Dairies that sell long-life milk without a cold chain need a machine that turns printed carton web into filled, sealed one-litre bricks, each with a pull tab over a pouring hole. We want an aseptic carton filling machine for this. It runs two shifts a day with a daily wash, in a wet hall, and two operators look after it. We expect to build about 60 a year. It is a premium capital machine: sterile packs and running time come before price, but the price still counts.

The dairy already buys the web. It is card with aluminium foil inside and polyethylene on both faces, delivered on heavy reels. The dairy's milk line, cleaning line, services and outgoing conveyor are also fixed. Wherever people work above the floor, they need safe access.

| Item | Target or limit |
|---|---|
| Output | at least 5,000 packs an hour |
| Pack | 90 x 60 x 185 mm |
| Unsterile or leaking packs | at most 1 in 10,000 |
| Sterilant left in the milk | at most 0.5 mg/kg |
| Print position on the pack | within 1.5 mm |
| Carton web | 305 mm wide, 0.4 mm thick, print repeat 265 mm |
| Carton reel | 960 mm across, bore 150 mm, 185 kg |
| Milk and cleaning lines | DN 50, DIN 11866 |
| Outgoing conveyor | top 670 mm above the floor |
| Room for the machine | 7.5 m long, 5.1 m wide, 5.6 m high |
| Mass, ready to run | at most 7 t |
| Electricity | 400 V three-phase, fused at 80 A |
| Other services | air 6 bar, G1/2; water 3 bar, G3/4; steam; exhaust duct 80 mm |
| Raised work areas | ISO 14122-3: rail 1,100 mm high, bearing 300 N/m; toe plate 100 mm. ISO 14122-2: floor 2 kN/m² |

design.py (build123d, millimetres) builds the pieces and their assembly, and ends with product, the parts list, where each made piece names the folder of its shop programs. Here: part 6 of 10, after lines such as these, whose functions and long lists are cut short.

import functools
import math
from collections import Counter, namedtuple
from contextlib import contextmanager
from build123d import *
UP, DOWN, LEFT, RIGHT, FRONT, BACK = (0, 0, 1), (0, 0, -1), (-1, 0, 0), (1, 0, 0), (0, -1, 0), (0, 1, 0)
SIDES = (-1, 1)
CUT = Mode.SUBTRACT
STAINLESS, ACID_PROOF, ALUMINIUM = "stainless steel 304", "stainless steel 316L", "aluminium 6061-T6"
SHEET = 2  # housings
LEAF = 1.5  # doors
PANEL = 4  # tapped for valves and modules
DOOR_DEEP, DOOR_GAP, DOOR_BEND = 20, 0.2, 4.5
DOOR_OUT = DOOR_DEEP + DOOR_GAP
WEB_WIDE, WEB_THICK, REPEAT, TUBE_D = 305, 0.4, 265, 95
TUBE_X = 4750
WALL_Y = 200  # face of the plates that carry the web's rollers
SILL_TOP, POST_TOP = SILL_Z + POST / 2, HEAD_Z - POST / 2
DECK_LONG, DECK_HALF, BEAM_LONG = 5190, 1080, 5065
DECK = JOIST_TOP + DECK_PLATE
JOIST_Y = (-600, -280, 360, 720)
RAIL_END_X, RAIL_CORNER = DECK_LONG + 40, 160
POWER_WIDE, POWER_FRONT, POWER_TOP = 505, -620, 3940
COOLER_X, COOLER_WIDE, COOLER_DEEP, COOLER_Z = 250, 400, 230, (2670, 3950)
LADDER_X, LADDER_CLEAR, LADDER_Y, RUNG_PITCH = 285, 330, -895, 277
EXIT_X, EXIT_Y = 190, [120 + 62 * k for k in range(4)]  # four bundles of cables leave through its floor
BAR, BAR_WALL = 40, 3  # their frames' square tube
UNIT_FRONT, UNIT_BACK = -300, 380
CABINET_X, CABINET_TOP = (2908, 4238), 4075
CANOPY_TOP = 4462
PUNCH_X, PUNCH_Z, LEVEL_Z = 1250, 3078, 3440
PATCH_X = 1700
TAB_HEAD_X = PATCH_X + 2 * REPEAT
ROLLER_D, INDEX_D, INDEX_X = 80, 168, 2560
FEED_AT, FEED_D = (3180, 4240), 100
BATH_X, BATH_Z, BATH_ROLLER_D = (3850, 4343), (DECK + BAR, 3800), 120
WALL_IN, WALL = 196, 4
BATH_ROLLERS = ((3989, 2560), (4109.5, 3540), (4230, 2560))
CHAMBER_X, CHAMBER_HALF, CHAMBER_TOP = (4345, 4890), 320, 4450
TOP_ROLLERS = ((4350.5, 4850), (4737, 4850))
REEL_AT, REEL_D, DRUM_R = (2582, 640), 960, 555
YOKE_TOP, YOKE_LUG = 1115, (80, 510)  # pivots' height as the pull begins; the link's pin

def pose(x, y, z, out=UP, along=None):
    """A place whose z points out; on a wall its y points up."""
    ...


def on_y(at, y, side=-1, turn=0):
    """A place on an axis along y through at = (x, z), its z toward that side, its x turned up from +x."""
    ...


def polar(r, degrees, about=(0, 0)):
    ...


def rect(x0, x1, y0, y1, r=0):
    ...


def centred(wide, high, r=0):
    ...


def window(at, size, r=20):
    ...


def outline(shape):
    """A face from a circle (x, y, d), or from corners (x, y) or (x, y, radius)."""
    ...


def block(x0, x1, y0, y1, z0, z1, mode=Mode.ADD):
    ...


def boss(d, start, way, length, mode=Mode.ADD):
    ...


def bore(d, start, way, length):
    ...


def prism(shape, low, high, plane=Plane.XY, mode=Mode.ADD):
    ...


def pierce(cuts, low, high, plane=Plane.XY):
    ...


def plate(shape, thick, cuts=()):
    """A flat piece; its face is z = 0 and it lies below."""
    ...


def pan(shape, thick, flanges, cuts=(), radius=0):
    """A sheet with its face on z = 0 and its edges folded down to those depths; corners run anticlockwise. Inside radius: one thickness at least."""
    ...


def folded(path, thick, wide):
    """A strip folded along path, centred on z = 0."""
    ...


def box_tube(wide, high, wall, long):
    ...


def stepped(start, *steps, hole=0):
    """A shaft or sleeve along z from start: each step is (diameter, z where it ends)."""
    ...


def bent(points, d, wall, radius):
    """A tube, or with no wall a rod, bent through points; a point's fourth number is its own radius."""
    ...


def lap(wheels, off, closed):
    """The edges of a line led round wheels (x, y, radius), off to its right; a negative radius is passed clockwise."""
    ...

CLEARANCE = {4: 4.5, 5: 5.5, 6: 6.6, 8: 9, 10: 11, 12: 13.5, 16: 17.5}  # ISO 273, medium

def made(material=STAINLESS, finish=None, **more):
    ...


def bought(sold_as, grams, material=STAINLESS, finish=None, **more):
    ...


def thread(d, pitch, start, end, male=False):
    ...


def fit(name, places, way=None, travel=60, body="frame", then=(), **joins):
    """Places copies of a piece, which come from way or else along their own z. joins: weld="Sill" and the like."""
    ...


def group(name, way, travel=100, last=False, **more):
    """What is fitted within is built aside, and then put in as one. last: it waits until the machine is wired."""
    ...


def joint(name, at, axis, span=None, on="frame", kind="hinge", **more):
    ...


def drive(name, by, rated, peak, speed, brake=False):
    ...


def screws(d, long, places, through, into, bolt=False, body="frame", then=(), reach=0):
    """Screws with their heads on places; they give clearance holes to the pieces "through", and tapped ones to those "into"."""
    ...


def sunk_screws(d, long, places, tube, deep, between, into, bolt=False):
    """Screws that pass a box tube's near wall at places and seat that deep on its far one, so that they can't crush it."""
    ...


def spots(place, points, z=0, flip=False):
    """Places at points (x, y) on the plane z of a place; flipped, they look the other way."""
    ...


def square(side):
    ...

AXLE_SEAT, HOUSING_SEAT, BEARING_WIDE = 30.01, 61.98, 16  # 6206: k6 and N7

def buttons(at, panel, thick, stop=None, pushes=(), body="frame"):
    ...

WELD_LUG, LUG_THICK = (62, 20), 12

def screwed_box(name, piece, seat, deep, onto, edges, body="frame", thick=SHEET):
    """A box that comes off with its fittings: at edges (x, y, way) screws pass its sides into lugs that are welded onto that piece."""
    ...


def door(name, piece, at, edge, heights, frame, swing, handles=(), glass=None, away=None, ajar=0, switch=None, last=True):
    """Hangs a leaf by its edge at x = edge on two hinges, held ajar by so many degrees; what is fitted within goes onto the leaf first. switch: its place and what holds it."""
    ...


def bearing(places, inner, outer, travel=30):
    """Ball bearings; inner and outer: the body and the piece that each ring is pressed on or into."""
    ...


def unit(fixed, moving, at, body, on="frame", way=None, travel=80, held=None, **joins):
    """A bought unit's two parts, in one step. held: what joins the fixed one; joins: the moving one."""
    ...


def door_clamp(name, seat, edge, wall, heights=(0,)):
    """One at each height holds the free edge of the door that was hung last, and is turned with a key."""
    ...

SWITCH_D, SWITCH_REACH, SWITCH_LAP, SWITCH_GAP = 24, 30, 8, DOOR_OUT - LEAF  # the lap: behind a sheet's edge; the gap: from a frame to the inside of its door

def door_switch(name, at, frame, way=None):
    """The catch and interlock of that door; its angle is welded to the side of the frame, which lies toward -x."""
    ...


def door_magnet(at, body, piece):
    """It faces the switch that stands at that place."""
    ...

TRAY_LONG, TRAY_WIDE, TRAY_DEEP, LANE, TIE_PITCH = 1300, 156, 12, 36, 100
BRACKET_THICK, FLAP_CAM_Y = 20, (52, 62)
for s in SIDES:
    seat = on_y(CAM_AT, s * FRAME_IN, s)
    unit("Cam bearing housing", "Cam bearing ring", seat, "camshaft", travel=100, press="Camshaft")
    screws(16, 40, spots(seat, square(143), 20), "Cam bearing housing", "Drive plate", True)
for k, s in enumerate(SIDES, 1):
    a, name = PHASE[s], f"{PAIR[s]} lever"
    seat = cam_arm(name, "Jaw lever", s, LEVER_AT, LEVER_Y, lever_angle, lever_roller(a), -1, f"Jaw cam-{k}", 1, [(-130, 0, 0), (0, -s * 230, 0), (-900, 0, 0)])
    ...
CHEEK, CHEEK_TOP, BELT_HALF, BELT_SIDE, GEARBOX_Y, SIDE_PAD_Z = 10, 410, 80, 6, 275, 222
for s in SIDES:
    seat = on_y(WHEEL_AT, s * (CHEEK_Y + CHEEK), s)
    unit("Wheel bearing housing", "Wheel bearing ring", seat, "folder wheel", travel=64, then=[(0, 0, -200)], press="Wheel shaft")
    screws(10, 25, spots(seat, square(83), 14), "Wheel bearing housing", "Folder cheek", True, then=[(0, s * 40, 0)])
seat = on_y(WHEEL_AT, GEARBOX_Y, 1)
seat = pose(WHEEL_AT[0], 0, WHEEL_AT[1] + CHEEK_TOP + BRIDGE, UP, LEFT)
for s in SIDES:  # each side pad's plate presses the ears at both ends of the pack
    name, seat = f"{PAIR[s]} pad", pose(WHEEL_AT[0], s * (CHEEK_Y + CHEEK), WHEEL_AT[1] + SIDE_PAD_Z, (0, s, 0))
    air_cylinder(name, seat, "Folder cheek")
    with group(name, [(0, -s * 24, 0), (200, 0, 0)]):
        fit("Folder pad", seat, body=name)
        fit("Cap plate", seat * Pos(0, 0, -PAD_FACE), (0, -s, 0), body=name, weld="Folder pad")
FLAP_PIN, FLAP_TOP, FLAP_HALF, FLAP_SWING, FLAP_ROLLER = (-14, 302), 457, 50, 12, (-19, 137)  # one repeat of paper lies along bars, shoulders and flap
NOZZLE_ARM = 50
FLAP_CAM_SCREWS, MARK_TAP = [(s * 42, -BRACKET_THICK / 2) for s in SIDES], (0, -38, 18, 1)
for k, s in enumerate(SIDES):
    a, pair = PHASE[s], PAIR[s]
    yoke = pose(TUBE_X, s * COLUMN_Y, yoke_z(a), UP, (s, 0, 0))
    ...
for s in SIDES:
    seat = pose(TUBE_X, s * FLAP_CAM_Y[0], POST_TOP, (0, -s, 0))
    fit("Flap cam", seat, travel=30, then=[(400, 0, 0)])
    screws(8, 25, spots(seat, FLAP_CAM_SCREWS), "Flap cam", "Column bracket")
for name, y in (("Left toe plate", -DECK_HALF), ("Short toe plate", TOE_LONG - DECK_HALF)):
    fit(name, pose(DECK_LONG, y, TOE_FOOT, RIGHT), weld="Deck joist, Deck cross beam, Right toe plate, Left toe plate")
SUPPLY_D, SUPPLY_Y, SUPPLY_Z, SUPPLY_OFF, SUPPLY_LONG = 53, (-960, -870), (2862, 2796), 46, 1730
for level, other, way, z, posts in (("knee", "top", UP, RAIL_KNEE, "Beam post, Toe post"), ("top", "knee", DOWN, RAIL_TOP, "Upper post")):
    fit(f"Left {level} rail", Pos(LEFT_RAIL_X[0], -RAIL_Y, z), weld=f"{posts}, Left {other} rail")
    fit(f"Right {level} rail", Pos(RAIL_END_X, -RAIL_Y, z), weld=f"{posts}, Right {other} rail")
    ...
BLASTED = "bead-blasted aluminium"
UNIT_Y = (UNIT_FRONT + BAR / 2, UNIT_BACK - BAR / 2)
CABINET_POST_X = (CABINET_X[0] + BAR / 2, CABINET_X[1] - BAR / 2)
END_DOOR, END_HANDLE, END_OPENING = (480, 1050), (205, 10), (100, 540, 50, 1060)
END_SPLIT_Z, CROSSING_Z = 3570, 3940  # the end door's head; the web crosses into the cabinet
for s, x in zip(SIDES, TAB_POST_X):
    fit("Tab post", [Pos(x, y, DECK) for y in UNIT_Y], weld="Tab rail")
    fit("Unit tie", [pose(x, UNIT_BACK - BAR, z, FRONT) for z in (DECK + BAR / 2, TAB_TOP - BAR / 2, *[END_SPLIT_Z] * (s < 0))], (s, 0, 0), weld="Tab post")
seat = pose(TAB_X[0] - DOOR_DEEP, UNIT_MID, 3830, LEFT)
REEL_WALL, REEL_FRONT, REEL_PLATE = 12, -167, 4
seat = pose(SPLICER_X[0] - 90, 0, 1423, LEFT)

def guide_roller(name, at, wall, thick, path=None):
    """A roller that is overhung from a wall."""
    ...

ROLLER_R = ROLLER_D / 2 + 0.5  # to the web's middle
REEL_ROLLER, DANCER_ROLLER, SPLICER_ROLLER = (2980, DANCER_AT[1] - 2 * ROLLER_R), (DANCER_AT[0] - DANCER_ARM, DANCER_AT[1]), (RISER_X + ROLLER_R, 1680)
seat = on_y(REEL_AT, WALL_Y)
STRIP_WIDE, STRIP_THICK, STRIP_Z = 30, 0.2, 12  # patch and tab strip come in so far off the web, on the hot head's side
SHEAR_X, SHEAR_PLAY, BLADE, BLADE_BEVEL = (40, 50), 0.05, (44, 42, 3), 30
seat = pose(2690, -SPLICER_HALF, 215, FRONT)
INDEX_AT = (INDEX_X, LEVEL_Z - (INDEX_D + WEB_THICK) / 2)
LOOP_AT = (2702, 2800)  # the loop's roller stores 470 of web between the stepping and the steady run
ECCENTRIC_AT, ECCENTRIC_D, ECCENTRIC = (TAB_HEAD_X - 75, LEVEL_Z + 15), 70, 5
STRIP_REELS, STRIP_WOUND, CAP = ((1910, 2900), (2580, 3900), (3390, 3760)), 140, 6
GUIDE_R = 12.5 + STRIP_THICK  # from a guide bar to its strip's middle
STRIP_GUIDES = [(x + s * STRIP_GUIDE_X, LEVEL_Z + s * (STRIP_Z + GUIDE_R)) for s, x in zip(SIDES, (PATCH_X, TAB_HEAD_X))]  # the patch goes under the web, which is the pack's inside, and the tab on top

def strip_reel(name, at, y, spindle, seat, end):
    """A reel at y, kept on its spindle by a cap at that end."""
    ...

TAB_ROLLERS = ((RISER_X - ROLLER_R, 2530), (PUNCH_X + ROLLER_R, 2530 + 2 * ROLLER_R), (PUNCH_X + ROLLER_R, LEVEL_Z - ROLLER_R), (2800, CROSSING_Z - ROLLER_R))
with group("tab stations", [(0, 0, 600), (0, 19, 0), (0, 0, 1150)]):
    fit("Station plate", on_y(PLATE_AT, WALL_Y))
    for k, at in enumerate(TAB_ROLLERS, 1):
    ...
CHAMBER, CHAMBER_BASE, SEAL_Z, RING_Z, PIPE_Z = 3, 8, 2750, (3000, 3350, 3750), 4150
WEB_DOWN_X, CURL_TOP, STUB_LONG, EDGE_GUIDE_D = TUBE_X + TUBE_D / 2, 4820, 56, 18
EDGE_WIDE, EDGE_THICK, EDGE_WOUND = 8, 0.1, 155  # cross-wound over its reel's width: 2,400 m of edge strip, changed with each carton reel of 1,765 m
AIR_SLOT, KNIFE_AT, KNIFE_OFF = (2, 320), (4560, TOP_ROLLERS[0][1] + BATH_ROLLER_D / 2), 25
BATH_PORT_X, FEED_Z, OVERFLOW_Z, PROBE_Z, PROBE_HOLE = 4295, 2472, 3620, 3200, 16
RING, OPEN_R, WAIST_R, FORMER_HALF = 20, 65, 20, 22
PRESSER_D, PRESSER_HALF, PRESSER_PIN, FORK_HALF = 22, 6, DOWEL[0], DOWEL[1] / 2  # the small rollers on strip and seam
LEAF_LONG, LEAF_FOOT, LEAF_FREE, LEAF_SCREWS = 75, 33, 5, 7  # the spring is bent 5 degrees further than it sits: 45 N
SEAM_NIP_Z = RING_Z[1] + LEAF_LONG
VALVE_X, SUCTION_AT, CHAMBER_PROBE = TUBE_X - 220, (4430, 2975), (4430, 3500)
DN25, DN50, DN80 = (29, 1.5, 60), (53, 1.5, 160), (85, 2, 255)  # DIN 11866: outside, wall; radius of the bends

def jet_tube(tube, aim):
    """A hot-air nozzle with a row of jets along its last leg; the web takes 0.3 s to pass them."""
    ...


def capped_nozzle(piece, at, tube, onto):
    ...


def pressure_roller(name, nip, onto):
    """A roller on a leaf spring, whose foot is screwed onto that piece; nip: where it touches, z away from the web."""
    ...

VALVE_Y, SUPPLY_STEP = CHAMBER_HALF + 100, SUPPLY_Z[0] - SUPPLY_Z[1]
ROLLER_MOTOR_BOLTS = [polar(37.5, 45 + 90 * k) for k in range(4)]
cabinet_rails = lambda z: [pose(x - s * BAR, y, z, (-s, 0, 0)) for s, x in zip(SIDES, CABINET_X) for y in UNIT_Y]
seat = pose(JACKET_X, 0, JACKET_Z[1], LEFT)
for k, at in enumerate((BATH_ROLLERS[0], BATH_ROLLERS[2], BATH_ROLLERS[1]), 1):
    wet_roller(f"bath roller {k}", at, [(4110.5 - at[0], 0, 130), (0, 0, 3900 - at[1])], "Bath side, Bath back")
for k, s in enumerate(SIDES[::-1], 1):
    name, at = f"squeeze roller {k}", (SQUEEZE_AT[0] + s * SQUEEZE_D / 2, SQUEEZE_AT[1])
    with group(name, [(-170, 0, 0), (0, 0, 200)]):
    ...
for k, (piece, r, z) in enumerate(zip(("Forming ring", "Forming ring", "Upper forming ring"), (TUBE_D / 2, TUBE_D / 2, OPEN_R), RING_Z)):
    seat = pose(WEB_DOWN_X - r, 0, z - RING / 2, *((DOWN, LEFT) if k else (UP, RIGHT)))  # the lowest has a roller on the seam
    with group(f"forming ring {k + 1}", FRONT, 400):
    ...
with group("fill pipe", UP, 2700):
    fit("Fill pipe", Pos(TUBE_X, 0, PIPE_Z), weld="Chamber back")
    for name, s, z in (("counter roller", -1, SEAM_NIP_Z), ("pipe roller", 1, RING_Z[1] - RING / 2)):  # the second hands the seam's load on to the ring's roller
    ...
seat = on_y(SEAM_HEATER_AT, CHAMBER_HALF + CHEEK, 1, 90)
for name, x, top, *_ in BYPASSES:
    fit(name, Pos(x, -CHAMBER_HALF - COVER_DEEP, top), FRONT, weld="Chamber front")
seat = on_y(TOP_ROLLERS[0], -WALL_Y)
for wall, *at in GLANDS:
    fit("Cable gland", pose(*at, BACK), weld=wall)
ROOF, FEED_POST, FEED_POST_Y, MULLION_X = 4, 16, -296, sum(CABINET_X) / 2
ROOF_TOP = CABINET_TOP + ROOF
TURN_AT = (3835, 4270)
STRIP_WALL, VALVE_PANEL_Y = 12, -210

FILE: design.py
@made()
def make_cabinet_end():
    return plate(rect(UNIT_FRONT + 6, UNIT_BACK - 6, 0, CABINET_TOP - DECK - 12), LEAF, [rect(-215, 245, -10, BATH_Z[1] - DECK + 5), rect(296, 338, 840, 1000, 12)])


def canopy_post(body, stanchion, at):
    """A plate post with a stanchion that rises to the canopy."""
    with BuildPart() as part:
        prism(body, -FEED_POST, 0)
        block(*stanchion, 0, CANOPY_TOP - SHEET - at[1], -FEED_POST, 0)
    return part.part


@made()
def make_feed_post():
    foot = ROOF_TOP - FEED_AT[1]
    hook = [(55, 140, 10), (-20, 140), (-20, 95), (-60, 55, 10), (-90, 55, 10), (-90, 100, 8), (-128, 100, 8), (-128, 20, 20), (-52, -30)]
    with BuildPart() as part:
        add(canopy_post([(-22, foot), (55, foot), *hook, (-22, -70)], (-14, 14), FEED_AT))
        pierce([(0, 0, HOUSING_SEAT)], -FEED_POST, 0)  # housing seat 6206, or the motor's spigot
    return part.part


@made()
def make_turn_post():
    return canopy_post(rect(-68, 60, ROOF_TOP - TURN_AT[1], 90), (32, 60), TURN_AT)


@made()
def make_canopy():
    return pan(rect(0, 1225, -320, 340), SHEET, 28)


@made()
def make_web_guard():
    return pan(rect(0, 362, 0, 112), SHEET, (0, 60, 60, 60))


@made()
def make_stop_box():
    return pan(centred(110, 110), SHEET, 52, [(0, 0, 22.3)])


CANOPY_PIPE_AT = Vector(4140, -265, ROOF_TOP)
CANOPY_PIPE = ([(0, 0, 0), (0, 0, 215), (-210, 0, 215), (-210, 0, CANOPY_TOP - SHEET - ROOF_TOP)], 25, 1.5, 50)


@made()
def make_canopy_pipe():
    return bent(*CANOPY_PIPE)


fit("Cabinet post", [Pos(x, y, DECK) for x in (CABINET_POST_X[0], MULLION_X) for y in UNIT_Y], UP, 1750, weld="Cabinet rail")
fit("Unit tie", [pose(x, UNIT_BACK - BAR, DECK + BAR / 2, FRONT) for x in (CABINET_POST_X[0], MULLION_X)], UP, 200, weld="Cabinet post")
BATH_TRAY, = fit("Cable tray", pose(2930, UNIT_BACK - BAR - TRAY_DEEP, 3330, FRONT), travel=30, weld="Cabinet post")
fit("Strip wall", pose(CABINET_X[0] + 4, WALL_Y, DECK + BAR, FRONT), weld="Unit tie")
fit("Valve panel", pose((MULLION_X + CABINET_POST_X[1]) / 2, VALVE_PANEL_Y, 3370, BACK), UP, 1400, weld="Cabinet post")
fit("Cabinet rail", cabinet_rails(CABINET_TOP - BAR / 2), UP, weld="Cabinet post")
fit("Unit tie", [pose(x, UNIT_BACK - BAR, CABINET_TOP - BAR / 2, FRONT) for x in (CABINET_POST_X[0], MULLION_X)], UP, weld="Cabinet post, Cabinet rail, Strip wall")
fit("Cabinet end", pose(CABINET_X[1] + LEAF, 0, DECK + 6, RIGHT), UP, 2650, weld="Cabinet post")
fit("Cabinet roof", Pos(CABINET_X[0], 0, ROOF_TOP), weld="Cabinet rail")
fit("Feed post", on_y(FEED_AT, WALL_Y), UP, weld="Cabinet roof")
fit("Turn post", [on_y(TURN_AT, y) for y in (FEED_POST_Y, WALL_Y)], UP, weld="Cabinet roof")
fit("Web guard", pose(3403, FEED_POST_Y, ROOF_TOP, FRONT), weld="Cabinet roof")
seat = pose(3845, FEED_POST_Y - 52, ROOF_TOP + 74, FRONT)
with screwed_box("stop box", "Stop box", seat, 52, "Turn post", [(0, 55, BACK), (-55, 0, LEFT)]):
    buttons(seat, "Stop box", SHEET, (0, 0))
fit("Canopy pipe", Pos(CANOPY_PIPE_AT), FRONT, weld="Cabinet roof")


# ---------------------------------------------------------------- strip applicator, feed roller, valves and the web

STRIP_X = FEED_AT[0] - FEED_D / 2 - 0.5
CABINET_ROLLERS = ((2995, CROSSING_Z - ROLLER_R), (STRIP_X - ROLLER_R, 2750))
EDGE_REEL_Y, EDGE_NIP_Z, EDGE_GUIDE_AT = WALL_Y - STUB_LONG + 20.1, 3640, (3205, 3630)
EDGE_NIP_X, EDGE_NOZZLE_AT = STRIP_X + 0.27, Vector(STRIP_X, WALL_Y - NOZZLE_ARM, EDGE_NIP_Z - 275)

STRIP_NOZZLE = ([(158, 0, 0), (16, 0, 0), (16, 0, 240)], 25, 1.5, 38)


@made(ACID_PROOF)
def make_strip_nozzle():
    """It melts the running web's edge just before the strip is rolled onto it."""
    return jet_tube(STRIP_NOZZLE, LEFT)


VALVE_PORTS = [(22 * k - 99, -34, 50) for k in range(10)]  # push-in elbows


@bought("valve island, 10 valves 5/2, 24 V", 1700, ALUMINIUM, "#28405c plastic")
def make_valve_island():
    with BuildPart() as part:
        block(-130, 130, -50, 50, 0, 12)
        for at in VALVE_PORTS:
            block(at[0] - 10, at[0] + 10, -48, 48, 12, 42)
            boss(14, (at[0], -22, 42), UP, 16)
            boss(12, at, BACK, 12)
            bore(8, at, BACK, 8)
        pierce([(s * 120, 0, 6.6) for s in SIDES], 0, 12)
    return part.part


@bought("manifold of 4 air regulators with gauges, 0.5 to 8 bar", 1500, ALUMINIUM, "dark grey paint")
def make_regulator_bank():
    with BuildPart() as part:
        block(-130, 130, -70, 70, 0, 12)
        for x in (-87, -29, 29, 87):
            boss(42, (x, 45, 12), UP, 22)
            boss(38, (x, -45, 12), UP, 50)
        pierce([(s * 120, 0, 6.6) for s in SIDES], 0, 12)
    return part.part


IO_PITCH, IO_HALF, IO_ROWS = 28, 75, (13, 35)


@bought("remote input and output box IP67, 28 sockets M12, safe inputs, counter, IO-Link, EtherCAT, 24 V", 600, "PC", "light grey plastic")
def make_io_module():
    with BuildPart() as part:
        block(-130, 130, -25, 25, 0, 12)
        block(-105, 105, -IO_HALF, IO_HALF, 0, 48)
        for x, z in ((IO_PITCH * k, z) for k in range(-3, 4) for z in IO_ROWS):
            boss(12, (x, -IO_HALF - 5, z), BACK, 2 * IO_HALF + 10)  # IEC 61076-2-101
        pierce([(s * 120, 0, 6.6) for s in SIDES], 0, 12)
    return part.part


@bought("air service unit G1/2: lockable dump valve 24 V, filter, regulator 6 bar with gauge, soft start, three outlets", 2400, ALUMINIUM, "dark grey paint", threads=[thread(20.96, 1.814, (105, 0, 45), (90, 0, 45))])
def make_air_unit():
    with BuildPart() as part:
        block(-130, 130, -25, 25, 0, 12)
        block(-105, 105, -32, 32, 12, 78)
        boss(56, (0, -32, 45), FRONT, 115)
        boss(44, (0, 32, 45), BACK, 62)
        boss(42, (0, 0, 78), UP, 20)
        boss(36, (70, 32, 45), BACK, 30)
        bore(20.96, (105, 0, 45), LEFT, 15)  # ISO 228, G1/2
        pierce([(s * 120, 0, 6.6) for s in SIDES], 0, 12)
    return part.part


def devices(panel, y, *rows, out=FRONT):
    for name, places in rows:
        seats = [pose(x, y, z, out) for x, z in places]
        fit(name, seats, travel=150)
        screws(6, 16, [at for seat in seats for at in spots(seat, [(-120, 0), (120, 0)], 12)], name, panel)


BATH_R = BATH_ROLLER_D / 2 + 0.25
WEB_PATH = (
    (*REEL_AT, REEL_D / 2 + 0.2), (*REEL_ROLLER, ROLLER_R), (*DANCER_ROLLER, -ROLLER_R),
    (*TAB_ROLLERS[0], ROLLER_R), (*TAB_ROLLERS[1], -ROLLER_R), (*TAB_ROLLERS[2], -ROLLER_R), (*INDEX_AT, -(INDEX_D + WEB_THICK) / 2), (*LOOP_AT, ROLLER_R), (*TAB_ROLLERS[3], -ROLLER_R),
    (*CABINET_ROLLERS[0], -ROLLER_R), (*CABINET_ROLLERS[1], ROLLER_R), (*FEED_AT, -FEED_D / 2 - 0.5), (*TURN_AT, -ROLLER_R),
    (*BATH_ROLLERS[0], BATH_R), (*BATH_ROLLERS[1], -BATH_R), (*BATH_ROLLERS[2], BATH_R), (*TOP_ROLLERS[0], -BATH_R), (*TOP_ROLLERS[1], -BATH_R), (TOP_ROLLERS[1][0] + BATH_R, CURL_TOP, 0),
)
CURLS = ((4500, 300), (4150, 110), (RING_Z[2] + 20, OPEN_R), (RING_Z[2] - 40, OPEN_R), (SEAM_NIP_Z + 15, TUBE_D / 2))  # height and radius


def curl(z, r):
    """The web's section on its way to the tube; its middle stays in the plane in which it left the last roller."""
    half, centre = min(math.degrees(WEB_WIDE / 2 / r), 179), (WEB_DOWN_X - r, 0)
    outer, inner = ([Vector(x, z, y) for x, y in (polar(radius, k * half, centre) for k in (-1, 0, 1))] for radius in (r, r - WEB_THICK))
    return Face(Wire([Edge.make_three_point_arc(*outer), Edge.make_line(outer[2], inner[2]), Edge.make_three_point_arc(*inner[::-1]), Edge.make_line(inner[0], outer[0])]))


def band(wheels, thick):
    """The section of a web that is led round those wheels."""
    faces = [Wire(lap(list(wheels), s * thick / 2, False)) for s in SIDES]
    ends = [Edge.make_line(*pair) for pair in zip(*(sorted((face @ 0, face @ 1), key=lambda p: p.Y) for face in faces))]
    return Face(Wire([*faces[0].edges(), *faces[1].edges(), *ends]))


def wound_strip(reel, guides, end, thick, edges, roll=None):
    """A roll, and its strip round guides, each as (x, z, radius), to its end (x, z); roll: its own edges, if it is cross-wound."""
    *at, r = reel
    prism(band([(*at, r - math.copysign(0.5, r)), *guides, (*end, 0)], thick), *edges)
    prism(outline((*at, 2 * abs(r))) - outline((*at, 76)), *(roll or edges))


def fed_strip(k):
    """The patch strip or the tab strip; it ends at its knife."""
    s, x = SIDES[k], (PATCH_X, TAB_HEAD_X)[k]
    wound_strip((*STRIP_REELS[k], s * STRIP_WOUND), [(*STRIP_GUIDES[k], -GUIDE_R)], (x + s * (SHEAR_X[0] + ECCENTRIC * k), LEVEL_Z + s * STRIP_Z), STRIP_THICK, (-STRIP_WIDE / 2, STRIP_WIDE / 2))


@bought("laminated carton web 305 x 0.4 with its edge, patch and tab strips, as threaded and formed", 11000, "card", "white plastic", prop=True, flexible=True)
def make_web():
    with BuildPart() as part:
        prism(band(WEB_PATH, WEB_THICK), -WEB_WIDE / 2, WEB_WIDE / 2)
        bore(20.4, (PUNCH_X - 1, PUNCH_Z, 0), RIGHT, 2)
        nip = (EDGE_NIP_X + PRESSER_D / 2, EDGE_NIP_Z, -(PRESSER_D + EDGE_THICK) / 2)
        guide = (*EDGE_GUIDE_AT, -(EDGE_GUIDE_D + EDGE_THICK) / 2)
        edges = [(-y - wide / 2, wide / 2 - y) for y, wide in ((WEB_WIDE / 2, EDGE_WIDE), (EDGE_REEL_Y, STRIP_WIDE + 1))]
        wound_strip((*STRIP_REELS[2], -EDGE_WOUND), [guide, nip], (EDGE_NIP_X - EDGE_THICK / 2, 3900), EDGE_THICK, *edges)
        for k in range(2):
            fed_strip(k)
        loft([curl(CURL_TOP, 40000), *(curl(*size) for size in CURLS)], ruled=True)
        with Locations(pose(TUBE_X, CURLS[-1][0], 0, FRONT)):
            add(stepped(0, (TUBE_D, CURLS[-1][0] - YOKE_TOP - FLAP_TOP - 60), hole=TUBE_D - 2 * WEB_THICK))
    return part.part


for k, at in enumerate(CABINET_ROLLERS, 1):
    guide_roller(f"strip roller {k}", at, "Strip wall", STRIP_WALL)
guide_roller("backing roller", (STRIP_X - (ROLLER_D + WEB_THICK) / 2, EDGE_NIP_Z), "Strip wall", STRIP_WALL)
fit("Weld lug", pose(EDGE_NIP_X + PRESSER_D / 2 + LEAF_FOOT, WALL_Y - WELD_LUG[0] / 2, EDGE_NIP_Z + LEAF_LONG + LUG_THICK, UP, BACK), FRONT, 520, weld="Strip wall")
pressure_roller("strip presser", pose(EDGE_NIP_X, WEB_WIDE / 2, EDGE_NIP_Z, RIGHT, FRONT), "Weld lug")
seat = Pos(EDGE_NOZZLE_AT) * pose(STRIP_NOZZLE[0][0][0] + CHEEK, 0, 0, RIGHT, BACK)
with group("strip nozzle", FRONT, 520):
    capped_nozzle("Strip nozzle", Pos(EDGE_NOZZLE_AT), STRIP_NOZZLE, "Nozzle arm")
    fit("Nozzle arm", seat, weld="Strip wall")
fit("Ear heater", seat, travel=110, then=[(0, -200, 0), (-60, 0, 0), (0, -320, 0)])
strip_reel("edge strip reel", STRIP_REELS[2], EDGE_REEL_Y, "Stub axle", on_y(STRIP_REELS[2], WALL_Y - WALL_IN, 1), WALL_Y - STUB_LONG)
fit("Stub axle", on_y(EDGE_GUIDE_AT, WALL, 1), FRONT, 520)
screws(10, 25, [on_y(at, WALL_Y + STRIP_WALL, 1) for at in (STRIP_REELS[2], EDGE_GUIDE_AT)], "Strip wall", "Stub axle", True)
guide_roller("turn roller", TURN_AT, "Turn post", FEED_POST, path=[(-300, 0, 0), (0, -520, 0)])
with group("feed roller", FRONT, 520):
    fit("Feed roller", on_y(FEED_AT, 0), body="feed roller")
    fit("Roller sleeve", on_y(FEED_AT, 0), travel=500, body="feed roller", press="Feed roller")
bearing(on_y(FEED_AT, WALL_Y, 1), ("feed roller", "Feed roller"), ("frame", "Feed post"))
seat = on_y(FEED_AT, FEED_POST_Y)
fit("Feed post", seat)
sunk_screws(8, 25, [pose(FEED_AT[0] + x, FEED_POST_Y + FEED_POST / 2, CABINET_TOP - BAR, DOWN) for x in (-5, 40)], "Cabinet rail", BAR - BAR_WALL, "Cabinet roof", "Feed post")
joint("feed roller", seat.position, BACK)
drive("feed roller", unit("Feed motor", "Roller motor shaft", seat, "feed roller", press="Feed roller"), 19, 30, 540)
screws(6, 30, spots(seat, ROLLER_MOTOR_BOLTS, -FEED_POST, True), "Feed post", "Feed motor")
fit("Canopy", Pos(2990, 0, CANOPY_TOP), weld="Feed post, Turn post")
devices("Air panel", UNIT_FRONT + BAR + 70 - PANEL, ("Regulator bank", ((1920, 3060), (2290, 3060))), ("Valve island", ((1935, 2855), (2300, 2855))), ("Io module", ((2310, 2620),)))
devices("Valve panel", VALVE_PANEL_Y - PANEL, ("Valve island", ((3790, 3810), (4055, 3810), (3920, 3660))), ("Regulator bank", ((3920, 3480),)), ("Io module", ((4040, 3260),)))
devices("Reel wall", WALL_Y + REEL_WALL, ("Valve island", ((2950, 800),)), ("Io module", ((2800, 1050),)), ("Air unit", ((2750, 400),)), out=BACK)  # for the lower machine
fit("Photocell", pose(TUBE_X, FLAP_CAM_Y[1], POST_TOP + MARK_TAP[1], BACK), travel=15)  # it reads the tube's print marks for the beams' eccentrics
fit("Web", on_y((0, 0), 0), "threaded", clamp="Strip feeder-1")


# ---------------------------------------------------------------- louvred power cabinet and ladder

POWER_FLOOR, TRANSFORMER_HIGH = 5, 400
POWER_HIGH, POWER_LONG = POWER_TOP - SHEET - DECK - POWER_FLOOR, DECK_HALF - 2 - POWER_FRONT
POWER_MID = (POWER_FRONT + POWER_LONG / 2, DECK + POWER_FLOOR + POWER_HIGH / 2)
POWER_DOORS, POWER_DOOR_Z, ISOLATOR_AT, MOUNT_X = (-250, 380), 3200, (850, 3500), SHEET + 25
LOUVRE = (84, 14, 7)  # long, wide, high
LOUVRE_AT, LOUVRE_PITCH, LOUVRES = (-142.5, 70), (95, 23), (4, 19)
COOLER_SLOTS = (((144, 20, 9), 1038), ((300, 40, 6), 620))  # long, wide and corner radius; height
COOLER_RISE, COOLER_BOLTS, COOLER_BOLT_SLOT = 115, [(x, y) for y in (455, -455) for x in (-165, 165)], (CLEARANCE[6], 10)  # it hangs on the upper pair; the lower lies in slots
LADDER_HIGH, STILE_SIZE, LADDER_BAR_Z = 1462, (22, 60), 3500


@made()
def make_power_floor():
    return plate(rect(0, POWER_WIDE, 0, POWER_LONG), POWER_FLOOR, [(EXIT_X, y - POWER_FRONT, 52) for y in EXIT_Y])


@made()
def make_power_back():
    return folded([(POWER_WIDE - SHEET, POWER_LONG), (0, POWER_LONG), (0, 0)], SHEET, POWER_HIGH)


@made()
def make_power_front():
    with BuildPart() as part:
        add(folded([(SHEET, 0), (POWER_WIDE, 0), (POWER_WIDE, POWER_LONG)], SHEET, POWER_HIGH))
        doors = [window((y - POWER_FRONT, POWER_DOOR_Z - POWER_MID[1]), [side - 40 for side in END_DOOR]) for y in POWER_DOORS]
        pierce([*doors, (ISOLATOR_AT[0] - POWER_FRONT, ISOLATOR_AT[1] - POWER_MID[1], 40)], POWER_WIDE - SHEET, POWER_WIDE, Plane.YZ)
        pierce([rect(COOLER_X - 140, COOLER_X + 140, z - 100, z + 100, 10) for z in (-150, 380)], -3, 1, Plane.XZ)
        pierce([window((COOLER_X + x, COOLER_RISE + z), COOLER_BOLT_SLOT, CLEARANCE[6] / 2) for x, z in COOLER_BOLTS[2:]], -3, 1, Plane.XZ)
    return part.part


@made()
def make_power_roof():
    return plate(rect(0, POWER_WIDE, 0, POWER_LONG), SHEET)


POWER_OPENING, POWER_SEAL = [side - 40 for side in END_DOOR], (14, 22)


@bought("hollow EPDM door sealing profile 14 x 22, self-adhesive, 150 N/m at 3 mm, its corners vulcanised", 420, "rubber EPDM", "black rubber")
def make_power_door_seal():
    """It lies inside the door's folded edge; the two clamps squeeze it by 3 onto the cabinet."""
    wide, thick = POWER_SEAL
    outer, inner = (centred(*(side + 2 * out for side in POWER_OPENING), 6 + out) for out in (wide, 0))
    return plate(outer, thick, [inner])


@made()
def make_mounting_plate():
    return pan(centred(POWER_LONG - 160, POWER_HIGH - 140), 3, MOUNT_X - SHEET, radius=DOOR_BEND)


@bought("cabinet air cooler 1 kW, 360 x 950 x 200, 230 V, without hood", 36000, "galvanised steel DX51D", "dark grey paint", threads=[thread(6, 1, (x, y, 0), (x, y, 14)) for x, y in COOLER_BOLTS])
def make_cooler():
    with BuildPart() as part:
        block(-180, 180, -475, 475, 0, 200)
        pierce([(x, y, 6) for x, y in COOLER_BOLTS], 0, 14)
    return part.part


def louvre(under):
    """A hood that opens downward, or the room under it."""
    long, wide, high = LOUVRE
    tips = [Vector(s * (long / 2 - high), -wide / 2, high - under) for s in SIDES]
    feet = [Vector(s * long / 2, y, -under) for y in (-wide / 2, wide / 2) for s in SIDES]
    sides = ((feet[0], feet[2], feet[3], feet[1]), (feet[0], feet[1], tips[1], tips[0]), (tips[0], tips[1], feet[3], feet[2]), (feet[0], tips[0], feet[2]), (feet[1], feet[3], tips[1]))
    return Solid(Shell([Face(Wire.make_polygon(side)) for side in sides]))


@made()
def make_cooler_hood():
    high = COOLER_Z[1] - COOLER_Z[0]
    rows = [(LOUVRE_AT[0] + LOUVRE_PITCH[0] * i, LOUVRE_AT[1] + LOUVRE_PITCH[1] * k) for i in range(LOUVRES[0]) for k in range(LOUVRES[1])]
    with BuildPart() as part:
        add(pan(rect(-COOLER_WIDE / 2, COOLER_WIDE / 2, 0, high), LEAF, COOLER_DEEP, [window((0, y), size[:2], size[2]) for size, y in COOLER_SLOTS], DOOR_BEND))
        with Locations(*rows):
            add(louvre(0))
            add(louvre(LEAF), mode=CUT)
    return part.part


@made()
def make_ladder_bar():
    return plate(centred(LADDER_CLEAR + 2 * STILE_SIZE[0], 40), POWER_FRONT - COOLER_DEEP - LADDER_Y - STILE_SIZE[1] / 2)


@made("aluminium 6063-T6", BLASTED)
def make_ladder_stile():
    with BuildPart() as part:
        add(box_tube(*STILE_SIZE, 2, LADDER_HIGH))
        bore(11, (0, 0, LADDER_BAR_Z - DECK), FRONT, STILE_SIZE[1])  # for the screw's head
    return part.part


@made("aluminium 6063-T6", BLASTED)
def make_ladder_rung():
    return box_tube(54, 28, 2, LADDER_CLEAR)


@bought("ladder end pad for tube 60 x 22", 70, "rubber EPDM", "black rubber")
def make_ladder_pad():
    with BuildPart() as part:
        prism(centred(*STILE_SIZE, 3), 0, 50)
        prism(centred(STILE_SIZE[0] - 4, STILE_SIZE[1] - 4, 1), -20, 0)
    return part.part


@bought("transformer 400 V / 2 x 230 V, 12.5 kVA; each winding has its neutral bonded to PE, and a built-on 30 mA residual current breaker: B50 for heaters and cooler, C13 for the generator", 93000, "mild steel S235", "dark grey paint")
def make_transformer():
    with BuildPart() as part:
        block(-130, 130, -140, 140, 0, 6)
        block(-60, 60, -140, 140, 6, TRANSFORMER_HIGH)
        prism(centred(200, 180, 40), 60, TRANSFORMER_HIGH - 60)
        for y in (-70, 0):
            block(60, 115, y - 27, y + 27, TRANSFORMER_HIGH - 56, TRANSFORMER_HIGH)
            block(115, 124, y - 14, y + 14, TRANSFORMER_HIGH - 32, TRANSFORMER_HIGH - 23)
        pierce([(x, y, 9) for x, y in square(230)], 0, 6)
    return part.part


fit("Power floor", Pos(0, POWER_FRONT, DECK + POWER_FLOOR), travel=200)
screws(8, 16, [Pos(x, y, DECK + POWER_FLOOR) for x in (110, 400) for y in JOIST_Y[1::2]], "Power floor, Left deck plate", "Deck joist", True)
fit("Grommet", [Pos(EXIT_X, y, DECK + POWER_FLOOR) for y in EXIT_Y], travel=12, press="Power floor")
fit("Transformer", Pos(260, 880, DECK + POWER_FLOOR))
screws(8, 16, spots(Pos(260, 880, DECK + POWER_FLOOR + 6), square(230)), "Transformer, Left deck plate", "Power floor", True)
fit("Power back", Pos(0, POWER_FRONT, POWER_MID[1]), weld="Power floor")
fit("Power front", Pos(0, POWER_FRONT, POWER_MID[1]), weld="Power floor, Power back")
seat = pose(COOLER_X, POWER_FRONT, POWER_MID[1] + COOLER_RISE, FRONT)
fit("Cooler", seat)
for bolts, pierced in ((COOLER_BOLTS[:2], "Power front"), (COOLER_BOLTS[2:], "")):
    screws(6, 12, spots(seat, bolts, -SHEET, True), pierced, "Cooler", True, then=[(0, 120, 0), (0, 0, 100)])
seat = pose(COOLER_X, POWER_FRONT - COOLER_DEEP, COOLER_Z[0], FRONT)
with screwed_box("cooler hood", "Cooler hood", seat, COOLER_DEEP, "Power front", [(s * COOLER_WIDE / 2, y, (s, 0, 0)) for s in SIDES for y in (100, 1160)], thick=LEAF):
    fit("Ladder bar", pose(LADDER_X, LADDER_Y + STILE_SIZE[1] / 2, LADDER_BAR_Z, FRONT), weld="Cooler hood")
STILE_X = [LADDER_X + s * (LADDER_CLEAR + STILE_SIZE[0]) / 2 for s in SIDES]
with group("ladder", UP, 1200):
    fit("Ladder stile", [Pos(x, LADDER_Y, DECK) for x in STILE_X])
    fit("Ladder rung", [pose(LADDER_X - LADDER_CLEAR / 2, LADDER_Y, 3846 - RUNG_PITCH * k, RIGHT) for k in range(5)], FRONT, weld="Ladder stile")
    fit("Ladder pad", [Pos(x, LADDER_Y, DECK + LADDER_HIGH) for x in STILE_X], press="Ladder stile")
screws(6, 16, [pose(x, LADDER_Y + STILE_SIZE[1] / 2 - 2, LADDER_BAR_Z, FRONT) for x in STILE_X], "Ladder stile", "Ladder bar", then=[(0, -STILE_SIZE[1], 0)])


for k, y in enumerate(POWER_DOORS, 1):
    switch = door_switch(f"power door {k}", pose(POWER_WIDE - SHEET, y + END_DOOR[0] / 2 - 20 + SWITCH_LAP - SWITCH_REACH, POWER_DOOR_Z + 250, RIGHT, FRONT), "Power front", [(0, -SWITCH_LAP - 2, 0), (40, 0, 0)])
    seat = pose(POWER_WIDE + DOOR_OUT, y, POWER_DOOR_Z, RIGHT)
    with door(f"power door {k}", "Tab end door", seat, -END_DOOR[0] / 2, (-400, 400), "Power front", 134, handles=[END_HANDLE]):
        door_magnet(switch * Pos(0, 0, SHEET), f"power door {k}", "Tab end door")
        fit("Power door seal", seat * Pos(0, 0, -LEAF), LEFT, body=f"power door {k}", glue="Tab end door")
    door_clamp(f"power door {k}", seat, END_DOOR[0] / 2, "Power front", (-330, 330))


# ---------------------------------------------------------------- switchgear, drives and induction generator

DIN_RAIL_Y, DIN_RAIL_Z = (-500, 460), (3560, 3020)
GENERATOR_AT, BOARD_SIZE, BOARD_THICK, SINK_HIGH, SINK_RELIEF = (570, 3570), (150, 210), 1.6, 25, 5
BOARD_HOLES, SINK_PAD = [(a * 65, b * 95) for a in SIDES for b in SIDES], rect(-62, 62, 25, 41, 6)  # the pad lies under the four transistors
BOARD_CORNER, BOARD_TERMINALS = 5, {"J1": (-68, 82), "J2": (45, -98), "J3": (-48, -98), "J4": (18, -98)}
BOARD_FUSE = (32, -71)  # the holder's peg
SINK_WIDE, SINK_GROOVES, SINK_GROOVE = 146, [14 * k for k in range(-3, 4)], (10, 14)
ISOLATOR_BOLTS, EARTH_AT, EARTH_GAP = [(0, s * 80) for s in SIDES], (780, 3600), 4.5  # three lugs lie under the earth bolt


@bought("stainless top-hat rail EN 60715 TH35-7.5, 960 long", 350)
def make_din_rail():
    half = [(13.5, 0), (13.5, 6.5), (17.5, 6.5), (17.5, 7.5), (12.5, 7.5), (12.5, 1)]
    with BuildPart() as part:
        prism(half + [(-y, z) for y, z in half[::-1]], *DIN_RAIL_Y, Plane.YZ)
    return part.part


DEVICE_HIGH = {"Breaker row": 90, "Contactor": 114, "Axis drive": 270, "Power supply": 124, "Controller": 100, "Heater relay": 140, "Terminal strip": 70}


def rail_device(wide, high, deep, nose=0, modules=1):
    """A housing that snaps onto the TH35 rail; z = 0 is the mounting plate. Its terminals are on top and underneath."""
    block(-wide / 2, wide / 2, -high / 2, high / 2, 3, deep - nose)
    if nose:
        block(-wide / 2, wide / 2, -high / 4, high / 4, deep - nose, deep)
    half = [(18, 3), (17, 6), (17, 6.5), (17.5, 6.5), (17.5, 7.5)]
    pierce([half + [(-y, z) for y, z in half[::-1]]], -wide / 2, wide / 2, Plane.YZ)
    pierce([window((wide * (k / modules - 0.5), 0), (0.8, high), 0) for k in range(1, modules)], deep - nose - 1, deep)


@bought("row of miniature circuit breakers, 12 modules with a comb busbar to cut to length, 400 V, C4 to C32, 10 kA", 1500, "PA6 V0", "light grey plastic")
def make_breaker_row():
    with BuildPart() as part:
        rail_device(216, DEVICE_HIGH["Breaker row"], 75, 24, 12)
        for k in range(4):
            block(54 * k - 104, 54 * k - 58, 0, 9, 73, 84)
    return part.part


@bought("contactor, 3 poles, 400 V 80 A, coil 24 V 2 W, mirror contact, with adjustable overload release and a side-mounted earth terminal", 950, "PA6 V0", "dark grey plastic")
def make_contactor():
    with BuildPart() as part:
        rail_device(55, DEVICE_HIGH["Contactor"], 130, 30)
        block(27.5, 35.5, -DEVICE_HIGH["Contactor"] / 2, DEVICE_HIGH["Contactor"] / 2, 40, 90)
    return part.part


@bought("double-axis drive 400 V, 2 x 9 A, for induction and servo motors, with brake outputs, safe torque off and EtherCAT", 4200, "PC-ABS V0", "#30353a plastic")
def make_axis_drive():
    with BuildPart() as part:
        rail_device(90, DEVICE_HIGH["Axis drive"], 210, 12)
        pierce([window((s * 45, 25 + 8 * k), (24, 4), 0) for s in SIDES for k in range(5)], -135, 135, Plane.XZ)
    return part.part


@bought("power supply 400 V / 24 V 30 A, current-limited", 1600, ALUMINIUM)
def make_power_supply():
    with BuildPart() as part:
        rail_device(90, DEVICE_HIGH["Power supply"], 130)
    return part.part


@bought("safety controller 24 V with two safety relay outputs, four EtherCAT ports and three 5 A stepper modules", 1400, "PC V0", "light grey plastic")
def make_controller():
    with BuildPart() as part:
        rail_device(240, DEVICE_HIGH["Controller"], 90, 15, 10)
    return part.part


@bought("solid-state heater relay, 10 poles of 400 V 16 A, each fused, with heat sink, thermocouple inputs and EtherCAT", 2600, ALUMINIUM, "black paint")
def make_heater_relay():
    with BuildPart() as part:
        rail_device(120, DEVICE_HIGH["Heater relay"], 150, 20, 10)
    return part.part


@bought("terminal strip with end stops: 7 earth terminals 16 mm2, a feed of 40 A, and 8 fused terminals for 24 V with their 0 V", 620, "PA6 V0", "#9a9a8c plastic")
def make_terminal_strip():
    """Fuses: 1 A for the generator's 0.5 mm2; on 1.5 mm2, 6.3 A for the controller, and 2 x 2, 2 x 4 and 2 x 6.3 A for the three boxes."""
    with BuildPart() as part:
        rail_device(200, DEVICE_HIGH["Terminal strip"], 50, 0, 20)
    return part.part


@bought("enclosed isolator, 3 poles, 400 V 80 A with fuses, padlockable handle, gland M40, tapped M6", 2600, threads=[thread(6, 1, (*at, 0), (*at, 14)) for at in ISOLATOR_BOLTS])
def make_isolator():
    with BuildPart() as part:
        prism(centred(150, 220, 8), 0, 100)
        boss(66, (0, 0, 100), UP, 8)
        prism(centred(16, 70, 6), 108, 132)
        boss(46, (0, -110, 50), FRONT, 32)
        pierce([(*at, 6) for at in ISOLATOR_BOLTS], 0, 14)
    return part.part


@made(ALUMINIUM)
def make_generator_sink():
    with BuildPart() as part:
        prism(centred(SINK_WIDE, BOARD_SIZE[1], BOARD_CORNER), 0, SINK_HIGH - SINK_RELIEF)
        for land in (SINK_PAD, *((*at, 14) for at in BOARD_HOLES)):
            prism(land, 0, SINK_HIGH)
        pierce([window((x, 0), (SINK_GROOVE[0], BOARD_SIZE[1]), 0) for x in SINK_GROOVES], 0, SINK_GROOVE[1])
    return part.part


@made("FR4", "green plastic")
def make_generator_board():
    """Two half bridges of 2.5 kW at 530 kHz, one for each jaw pair."""
    with BuildPart() as part:
        prism(centred(*BOARD_SIZE, BOARD_CORNER), 0, BOARD_THICK)
        pierce([(*BOARD_FUSE, 2.7)], 0, BOARD_THICK)
    return part.part


def on_plate(y, z):
    return pose(MOUNT_X, y, z, RIGHT)


SWITCHGEAR = (  # each rail's devices, and their places along it
    (("Power supply", (-440,)), ("Terminal strip", (-290,)), ("Breaker row", (340, -60)), ("Contactor", (180, 100))),
    (("Controller", (-375,)), ("Axis drive", (-200, -100, 0)), ("Contactor", (85, 150)), ("Heater relay", (255, 390))),
)
with group("switchgear", UP, POWER_HIGH):
    fit("Mounting plate", on_plate(*POWER_MID), weld="Power back")
    CABINET_TRAYS = fit("Cable tray", [on_plate(DIN_RAIL_Y[0], z) * Pos(0, 0, TRAY_DEEP) for z in (3330, 2680)], weld="Mounting plate")
    EARTH_BOLT, = screws(8, 16, [on_plate(*EARTH_AT) * Pos(0, 0, EARTH_GAP)], "", "Mounting plate", True)
    fit("Din rail", [on_plate(0, z) for z in DIN_RAIL_Z], weld="Mounting plate")
    for z, row in zip(DIN_RAIL_Z, SWITCHGEAR):
        for name, places in row:
            fit(name, [on_plate(y, z) for y in places], snap="Din rail")
    seat = on_plate(*GENERATOR_AT)
    fit("Generator sink", seat)
    fit("Generator board", seat * Pos(0, 0, SINK_HIGH))
    screws(6, 30, spots(seat, BOARD_HOLES, SINK_HIGH + BOARD_THICK), "Generator board, Generator sink", "Mounting plate")
fit("Power roof", Pos(0, POWER_FRONT, POWER_TOP), weld="Power back, Power front")
seat = pose(POWER_WIDE, *ISOLATOR_AT, RIGHT)
fit("Isolator", seat)
screws(6, 12, spots(seat, ISOLATOR_BOLTS, -SHEET, True), "Power front", "Isolator", True)


# ---------------------------------------------------------------- sterile air plant and peroxide tank behind the cabinet

PLANT_Z, VESSEL_Y, VESSEL_D, VESSEL_HIGH, VESSEL_LID, DRAIN_Z = DECK + CHAMBER_BASE, 870, 219.1, 900, 8, 50

LID_Z, LID_PORTS = PLANT_Z + VESSEL_HIGH + VESSEL_LID, [polar(66, turn) for turn in (150, 30, 270)]  # in, out, spare
BUNDLE_AT, BUNDLE_LONG, PARTITION_DOWN, BAFFLE_PITCH = polar(58, 245), 880, 88, 80
COMPRESSOR_AT, COMPRESSOR_PORTS = (2800, JOIST_Y[3], DECK), [(160, s * 60, 330) for s in SIDES]
SUCTION_PORT, PRESSURE_PORT = (Vector(COMPRESSOR_AT) + at for at in COMPRESSOR_PORTS)
LINK_SPAN, LINK_RISE, LINK_DIP = 430, 400, 420
SEPARATOR_X = PRESSURE_PORT.X + math.sqrt(LINK_SPAN**2 - (VESSEL_Y + LID_PORTS[0][1] - PRESSURE_PORT.Y) ** 2) - LID_PORTS[0][0]
HEATER_X = SEPARATOR_X + LINK_SPAN + 2 * LID_PORTS[1][0]
COOLER_AT, COOLER_LONG = Vector(HEATER_X, VESSEL_Y, LID_Z) + LID_PORTS[1], 560
COOLER_WATER = [(80, 0, z) for z in (170, COOLER_LONG - 80)]  # in and out
TANK_AT, TANK_D, TANK_HIGH, PUMP_Y = (4790, 780), 500, 1260, 450
TANK_WALL_X = TANK_AT[0] - TANK_D / 2 + 5
INTAKE_Y, INTAKE_D, SHUT_OFF_LONG, LAG = 100, 22, 100, 40


@bought("liquid-ring compressor 3 kW, 80 m3/h, 0.5 bar, 400 V, close-coupled, weld ends DN 50", 68000, ACID_PROOF)
def make_compressor():
    with BuildPart() as part:
        block(-290, 290, -110, 110, 0, 12)
        block(-200, 200, -70, 70, 12, 70)
        boss(200, (-250, 0, 150), RIGHT, 330)
        boss(250, (80, 0, 150), RIGHT, 160)
        block(-140, -40, -50, 50, 230, 295)
        for at in COMPRESSOR_PORTS:
            boss(DN50[0], at, DOWN, 130)
            bore(50, at, DOWN, 160)
        bore(220, (120, 0, 150), RIGHT, 80)
        bore(6, (240, 0, 80), LEFT, 50)
        pierce([(s * 272, 0, 9) for s in SIDES], 0, 12)
    return part.part


@made(ACID_PROOF)
def make_vessel_shell():
    with BuildPart() as part:
        add(stepped(0, (VESSEL_D, VESSEL_HIGH), hole=VESSEL_D - 6))
        bore(PROBE_HOLE, (0, 0, DRAIN_Z), LEFT, VESSEL_D)
    return part.part


@made(ACID_PROOF)
def make_vessel_lid():
    return plate((0, 0, 230), VESSEL_LID, [(*at, DN50[0] + 0.2) for at in LID_PORTS])


@bought("flanged process air heater DN 200, 400 V 9 kW: a withdrawable bundle of 18 rods 8.5 of alloy 800, 2.3 W/cm2, baffled in a flow tube, sheath cut-out at 750 C, two ports DN 50", 14500, ACID_PROOF)
def make_air_heater():
    """The air goes down outside the flow tube, and up inside it across the rods at each baffle; at 60 to 80 m3/h and 360 C their sheaths stay under 650 C."""
    inside = DN80[0] - 2 * DN80[1]
    with BuildPart() as part:
        add(plate((0, 0, 230), VESSEL_LID, [(*at, DN50[0] + 0.2) for at in LID_PORTS[:2]]))
        with Locations((0, 0, -PARTITION_DOWN)):
            add(plate((0, 0, VESSEL_D - 6.6), SHEET, [(*LID_PORTS[0], DN50[0] + 0.6), (*BUNDLE_AT, inside)]))
        with Locations(BUNDLE_AT):
            add(stepped(0, (90, 50), (106, 66), (70, 160), (100, 240)))
            add(stepped(-BUNDLE_LONG, (DN80[0], -PARTITION_DOWN), hole=inside))
        for r, count in ((15, 6), (32, 12)):
            for k in range(count):
                boss(8.5, (*polar(r, 360 * k / count, BUNDLE_AT), 0), DOWN, BUNDLE_LONG)
        for k, z in enumerate(range(2 * BAFFLE_PITCH, BUNDLE_LONG, BAFFLE_PITCH)):
            prism(outline((*BUNDLE_AT, inside + 1)) - outline(window((BUNDLE_AT[0], BUNDLE_AT[1] + 44 * SIDES[k % 2]), (90, 42), 0)), -z, LEAF - z)
    return part.part


@bought("make-up air filter H13, 20 m3/h at 5 mbar, with weld-in stub 22", 600, ACID_PROOF)
def make_intake_filter():
    """What it lets in passes the heater, and leaves the chamber by its relief valve and exit seal."""
    with BuildPart() as part:
        add(stepped(-4, (INTAKE_D, 40), (90, 170)))
        bore(INTAKE_D - 4, (0, 0, -4), UP, 60)
    return part.part


@bought("ball-float drain trap DN 15, 10 l/min at 0.1 bar, weld end, hose tail", 1300, ACID_PROOF)
def make_drain_trap():
    """It lets the ring's water out of the separator, and no air."""
    with BuildPart() as part:
        add(stepped(0, (24, 25), (80, 105)))
        bore(PROBE_HOLE, (0, 0, 0), UP, 60)
    return part.part


@bought("diaphragm valve DN 25, PTFE diaphragm, air to open, spring to shut, weld ends", 1900, ACID_PROOF)
def make_bath_valve():
    """It keeps the drained bath from running back out of the tank."""
    with BuildPart() as part:
        boss(DN25[0], (0, 0, 0), RIGHT, SHUT_OFF_LONG)
        with Locations((SHUT_OFF_LONG / 2, 0, 0)):
            add(stepped(-20, (56, 30), (30, 60), (80, 140)))
        bore(26, (0, 0, 0), RIGHT, SHUT_OFF_LONG)
    return part.part


@bought("shell-and-tube air cooler 7 kW, water-cooled, 360 to 120 C, weld ends DN 50 and DN 80", 9000, ACID_PROOF)
def make_air_cooler():
    with BuildPart() as part:
        add(stepped(0, (60, 130), (114, COOLER_LONG - 40), (DN80[0], COOLER_LONG), hole=50))
        for at in COOLER_WATER:
            boss(20, at, LEFT, 30)
            bore(6, at, LEFT, 40)
        add(stepped(150, (104, COOLER_LONG - 60), hole=60), mode=CUT)
    return part.part


@made(ACID_PROOF)
def make_tank_shell():
    """It holds the drained bath."""
    with BuildPart() as part:
        add(stepped(0, (TANK_D, TANK_HIGH), hole=TANK_D - 6))
        for z, way in ((OVERFLOW_Z, LEFT), (FEED_Z, FRONT)):
            bore(DN25[0] + 0.2, (0, 0, z - PLANT_Z), way, TANK_D)
    return part.part


@made(ACID_PROOF)
def make_tank_lid():
    return plate((0, 0, TANK_D + 6), 6, [(0, 150, PROBE_HOLE)])


@bought("reversible side-channel pump 0.37 kW, 40 l/min, 400 V, magnetic drive, weld ends DN 25 and weld-on foot", 14000, ACID_PROOF)
def make_peroxide_pump():
    """It fills the bath, keeps it running over, and empties it at a stop."""
    ports = ((LEFT, TANK_AT[0] - TANK_WALL_X - SHUT_OFF_LONG), (BACK, TANK_AT[1] - PUMP_Y + TANK_WALL_X - TANK_AT[0]))
    with BuildPart() as part:
        boss(100, (-130, 0, 0), RIGHT, 180)
        boss(112, (50, 0, 0), RIGHT, 220)
        block(-100, 200, -35, 35, PLANT_Z - FEED_Z, 0)
        block(110, 190, -35, 35, 0, 100)
        for way, long in ports:
            boss(DN25[0], (0, 0, 0), way, long)
        for way, long in ports:
            bore(26, (0, 0, 0), way, long)
        bore(70, (-30, 0, 0), RIGHT, 50)
    return part.part


TO_VALVE = Vector(VALVE_X - RAIL_END_X - SUPPLY_OFF, VALVE_Y + 100 - SUPPLY_Y[0] - SUPPLY_LONG, PIPE_Z - SUPPLY_STEP - SUPPLY_Z[0])
TO_COMPRESSOR = SUCTION_PORT - (SUCTION_AT[0], CHAMBER_HALF, SUCTION_AT[1])
TO_KNIVES = Vector(KNIFE_AT[0], WALL_Y, KNIFE_AT[1] - COOLER_LONG) - COOLER_AT
PRODUCT_PIPE = ([(0, -SUPPLY_LONG, 0), (0, 240, 0), (0, 240, TO_VALVE.Z), (TO_VALVE.X, 240, TO_VALVE.Z), tuple(TO_VALVE)], *DN50)
SUCTION_PIPE = ([(0, 0, 0), (0, TO_COMPRESSOR.Y, 0), (TO_COMPRESSOR.X, TO_COMPRESSOR.Y, 0), tuple(TO_COMPRESSOR)], *DN50)
LINK_PIPE = ([(0, 0, 0), (0, 0, LINK_RISE), (LINK_SPAN, 0, LINK_RISE), (LINK_SPAN, 0, -LINK_DIP)], *DN50)
HOT_AIR_PIPE = ([(0, 0, 0), (0, 0, 230), (TO_KNIVES.X, TO_KNIVES.Y + 390, TO_KNIVES.Z), tuple(TO_KNIVES)], *DN80)
PEROXIDE_PIPE = ([(0, WALL_IN - TANK_AT[1], 0), (0, 0, 0), (TANK_WALL_X - BATH_PORT_X, 0, 0)], *DN25)


@made(ACID_PROOF)
def make_product_pipe():  # DIN 11866 DN 50 with an end for orbital welding: product, and cleaning liquid
    return bent(*PRODUCT_PIPE)


@made(ACID_PROOF)
def make_suction_pipe():
    with BuildPart() as part:
        add(bent(*SUCTION_PIPE))
        bore(INTAKE_D, (0, INTAKE_Y, 0), UP, DN50[0])
    return part.part


@made(ACID_PROOF)
def make_link_pipe():
    return bent(*LINK_PIPE)


@made(ACID_PROOF)
def make_hot_air_pipe():
    return bent(*HOT_AIR_PIPE)
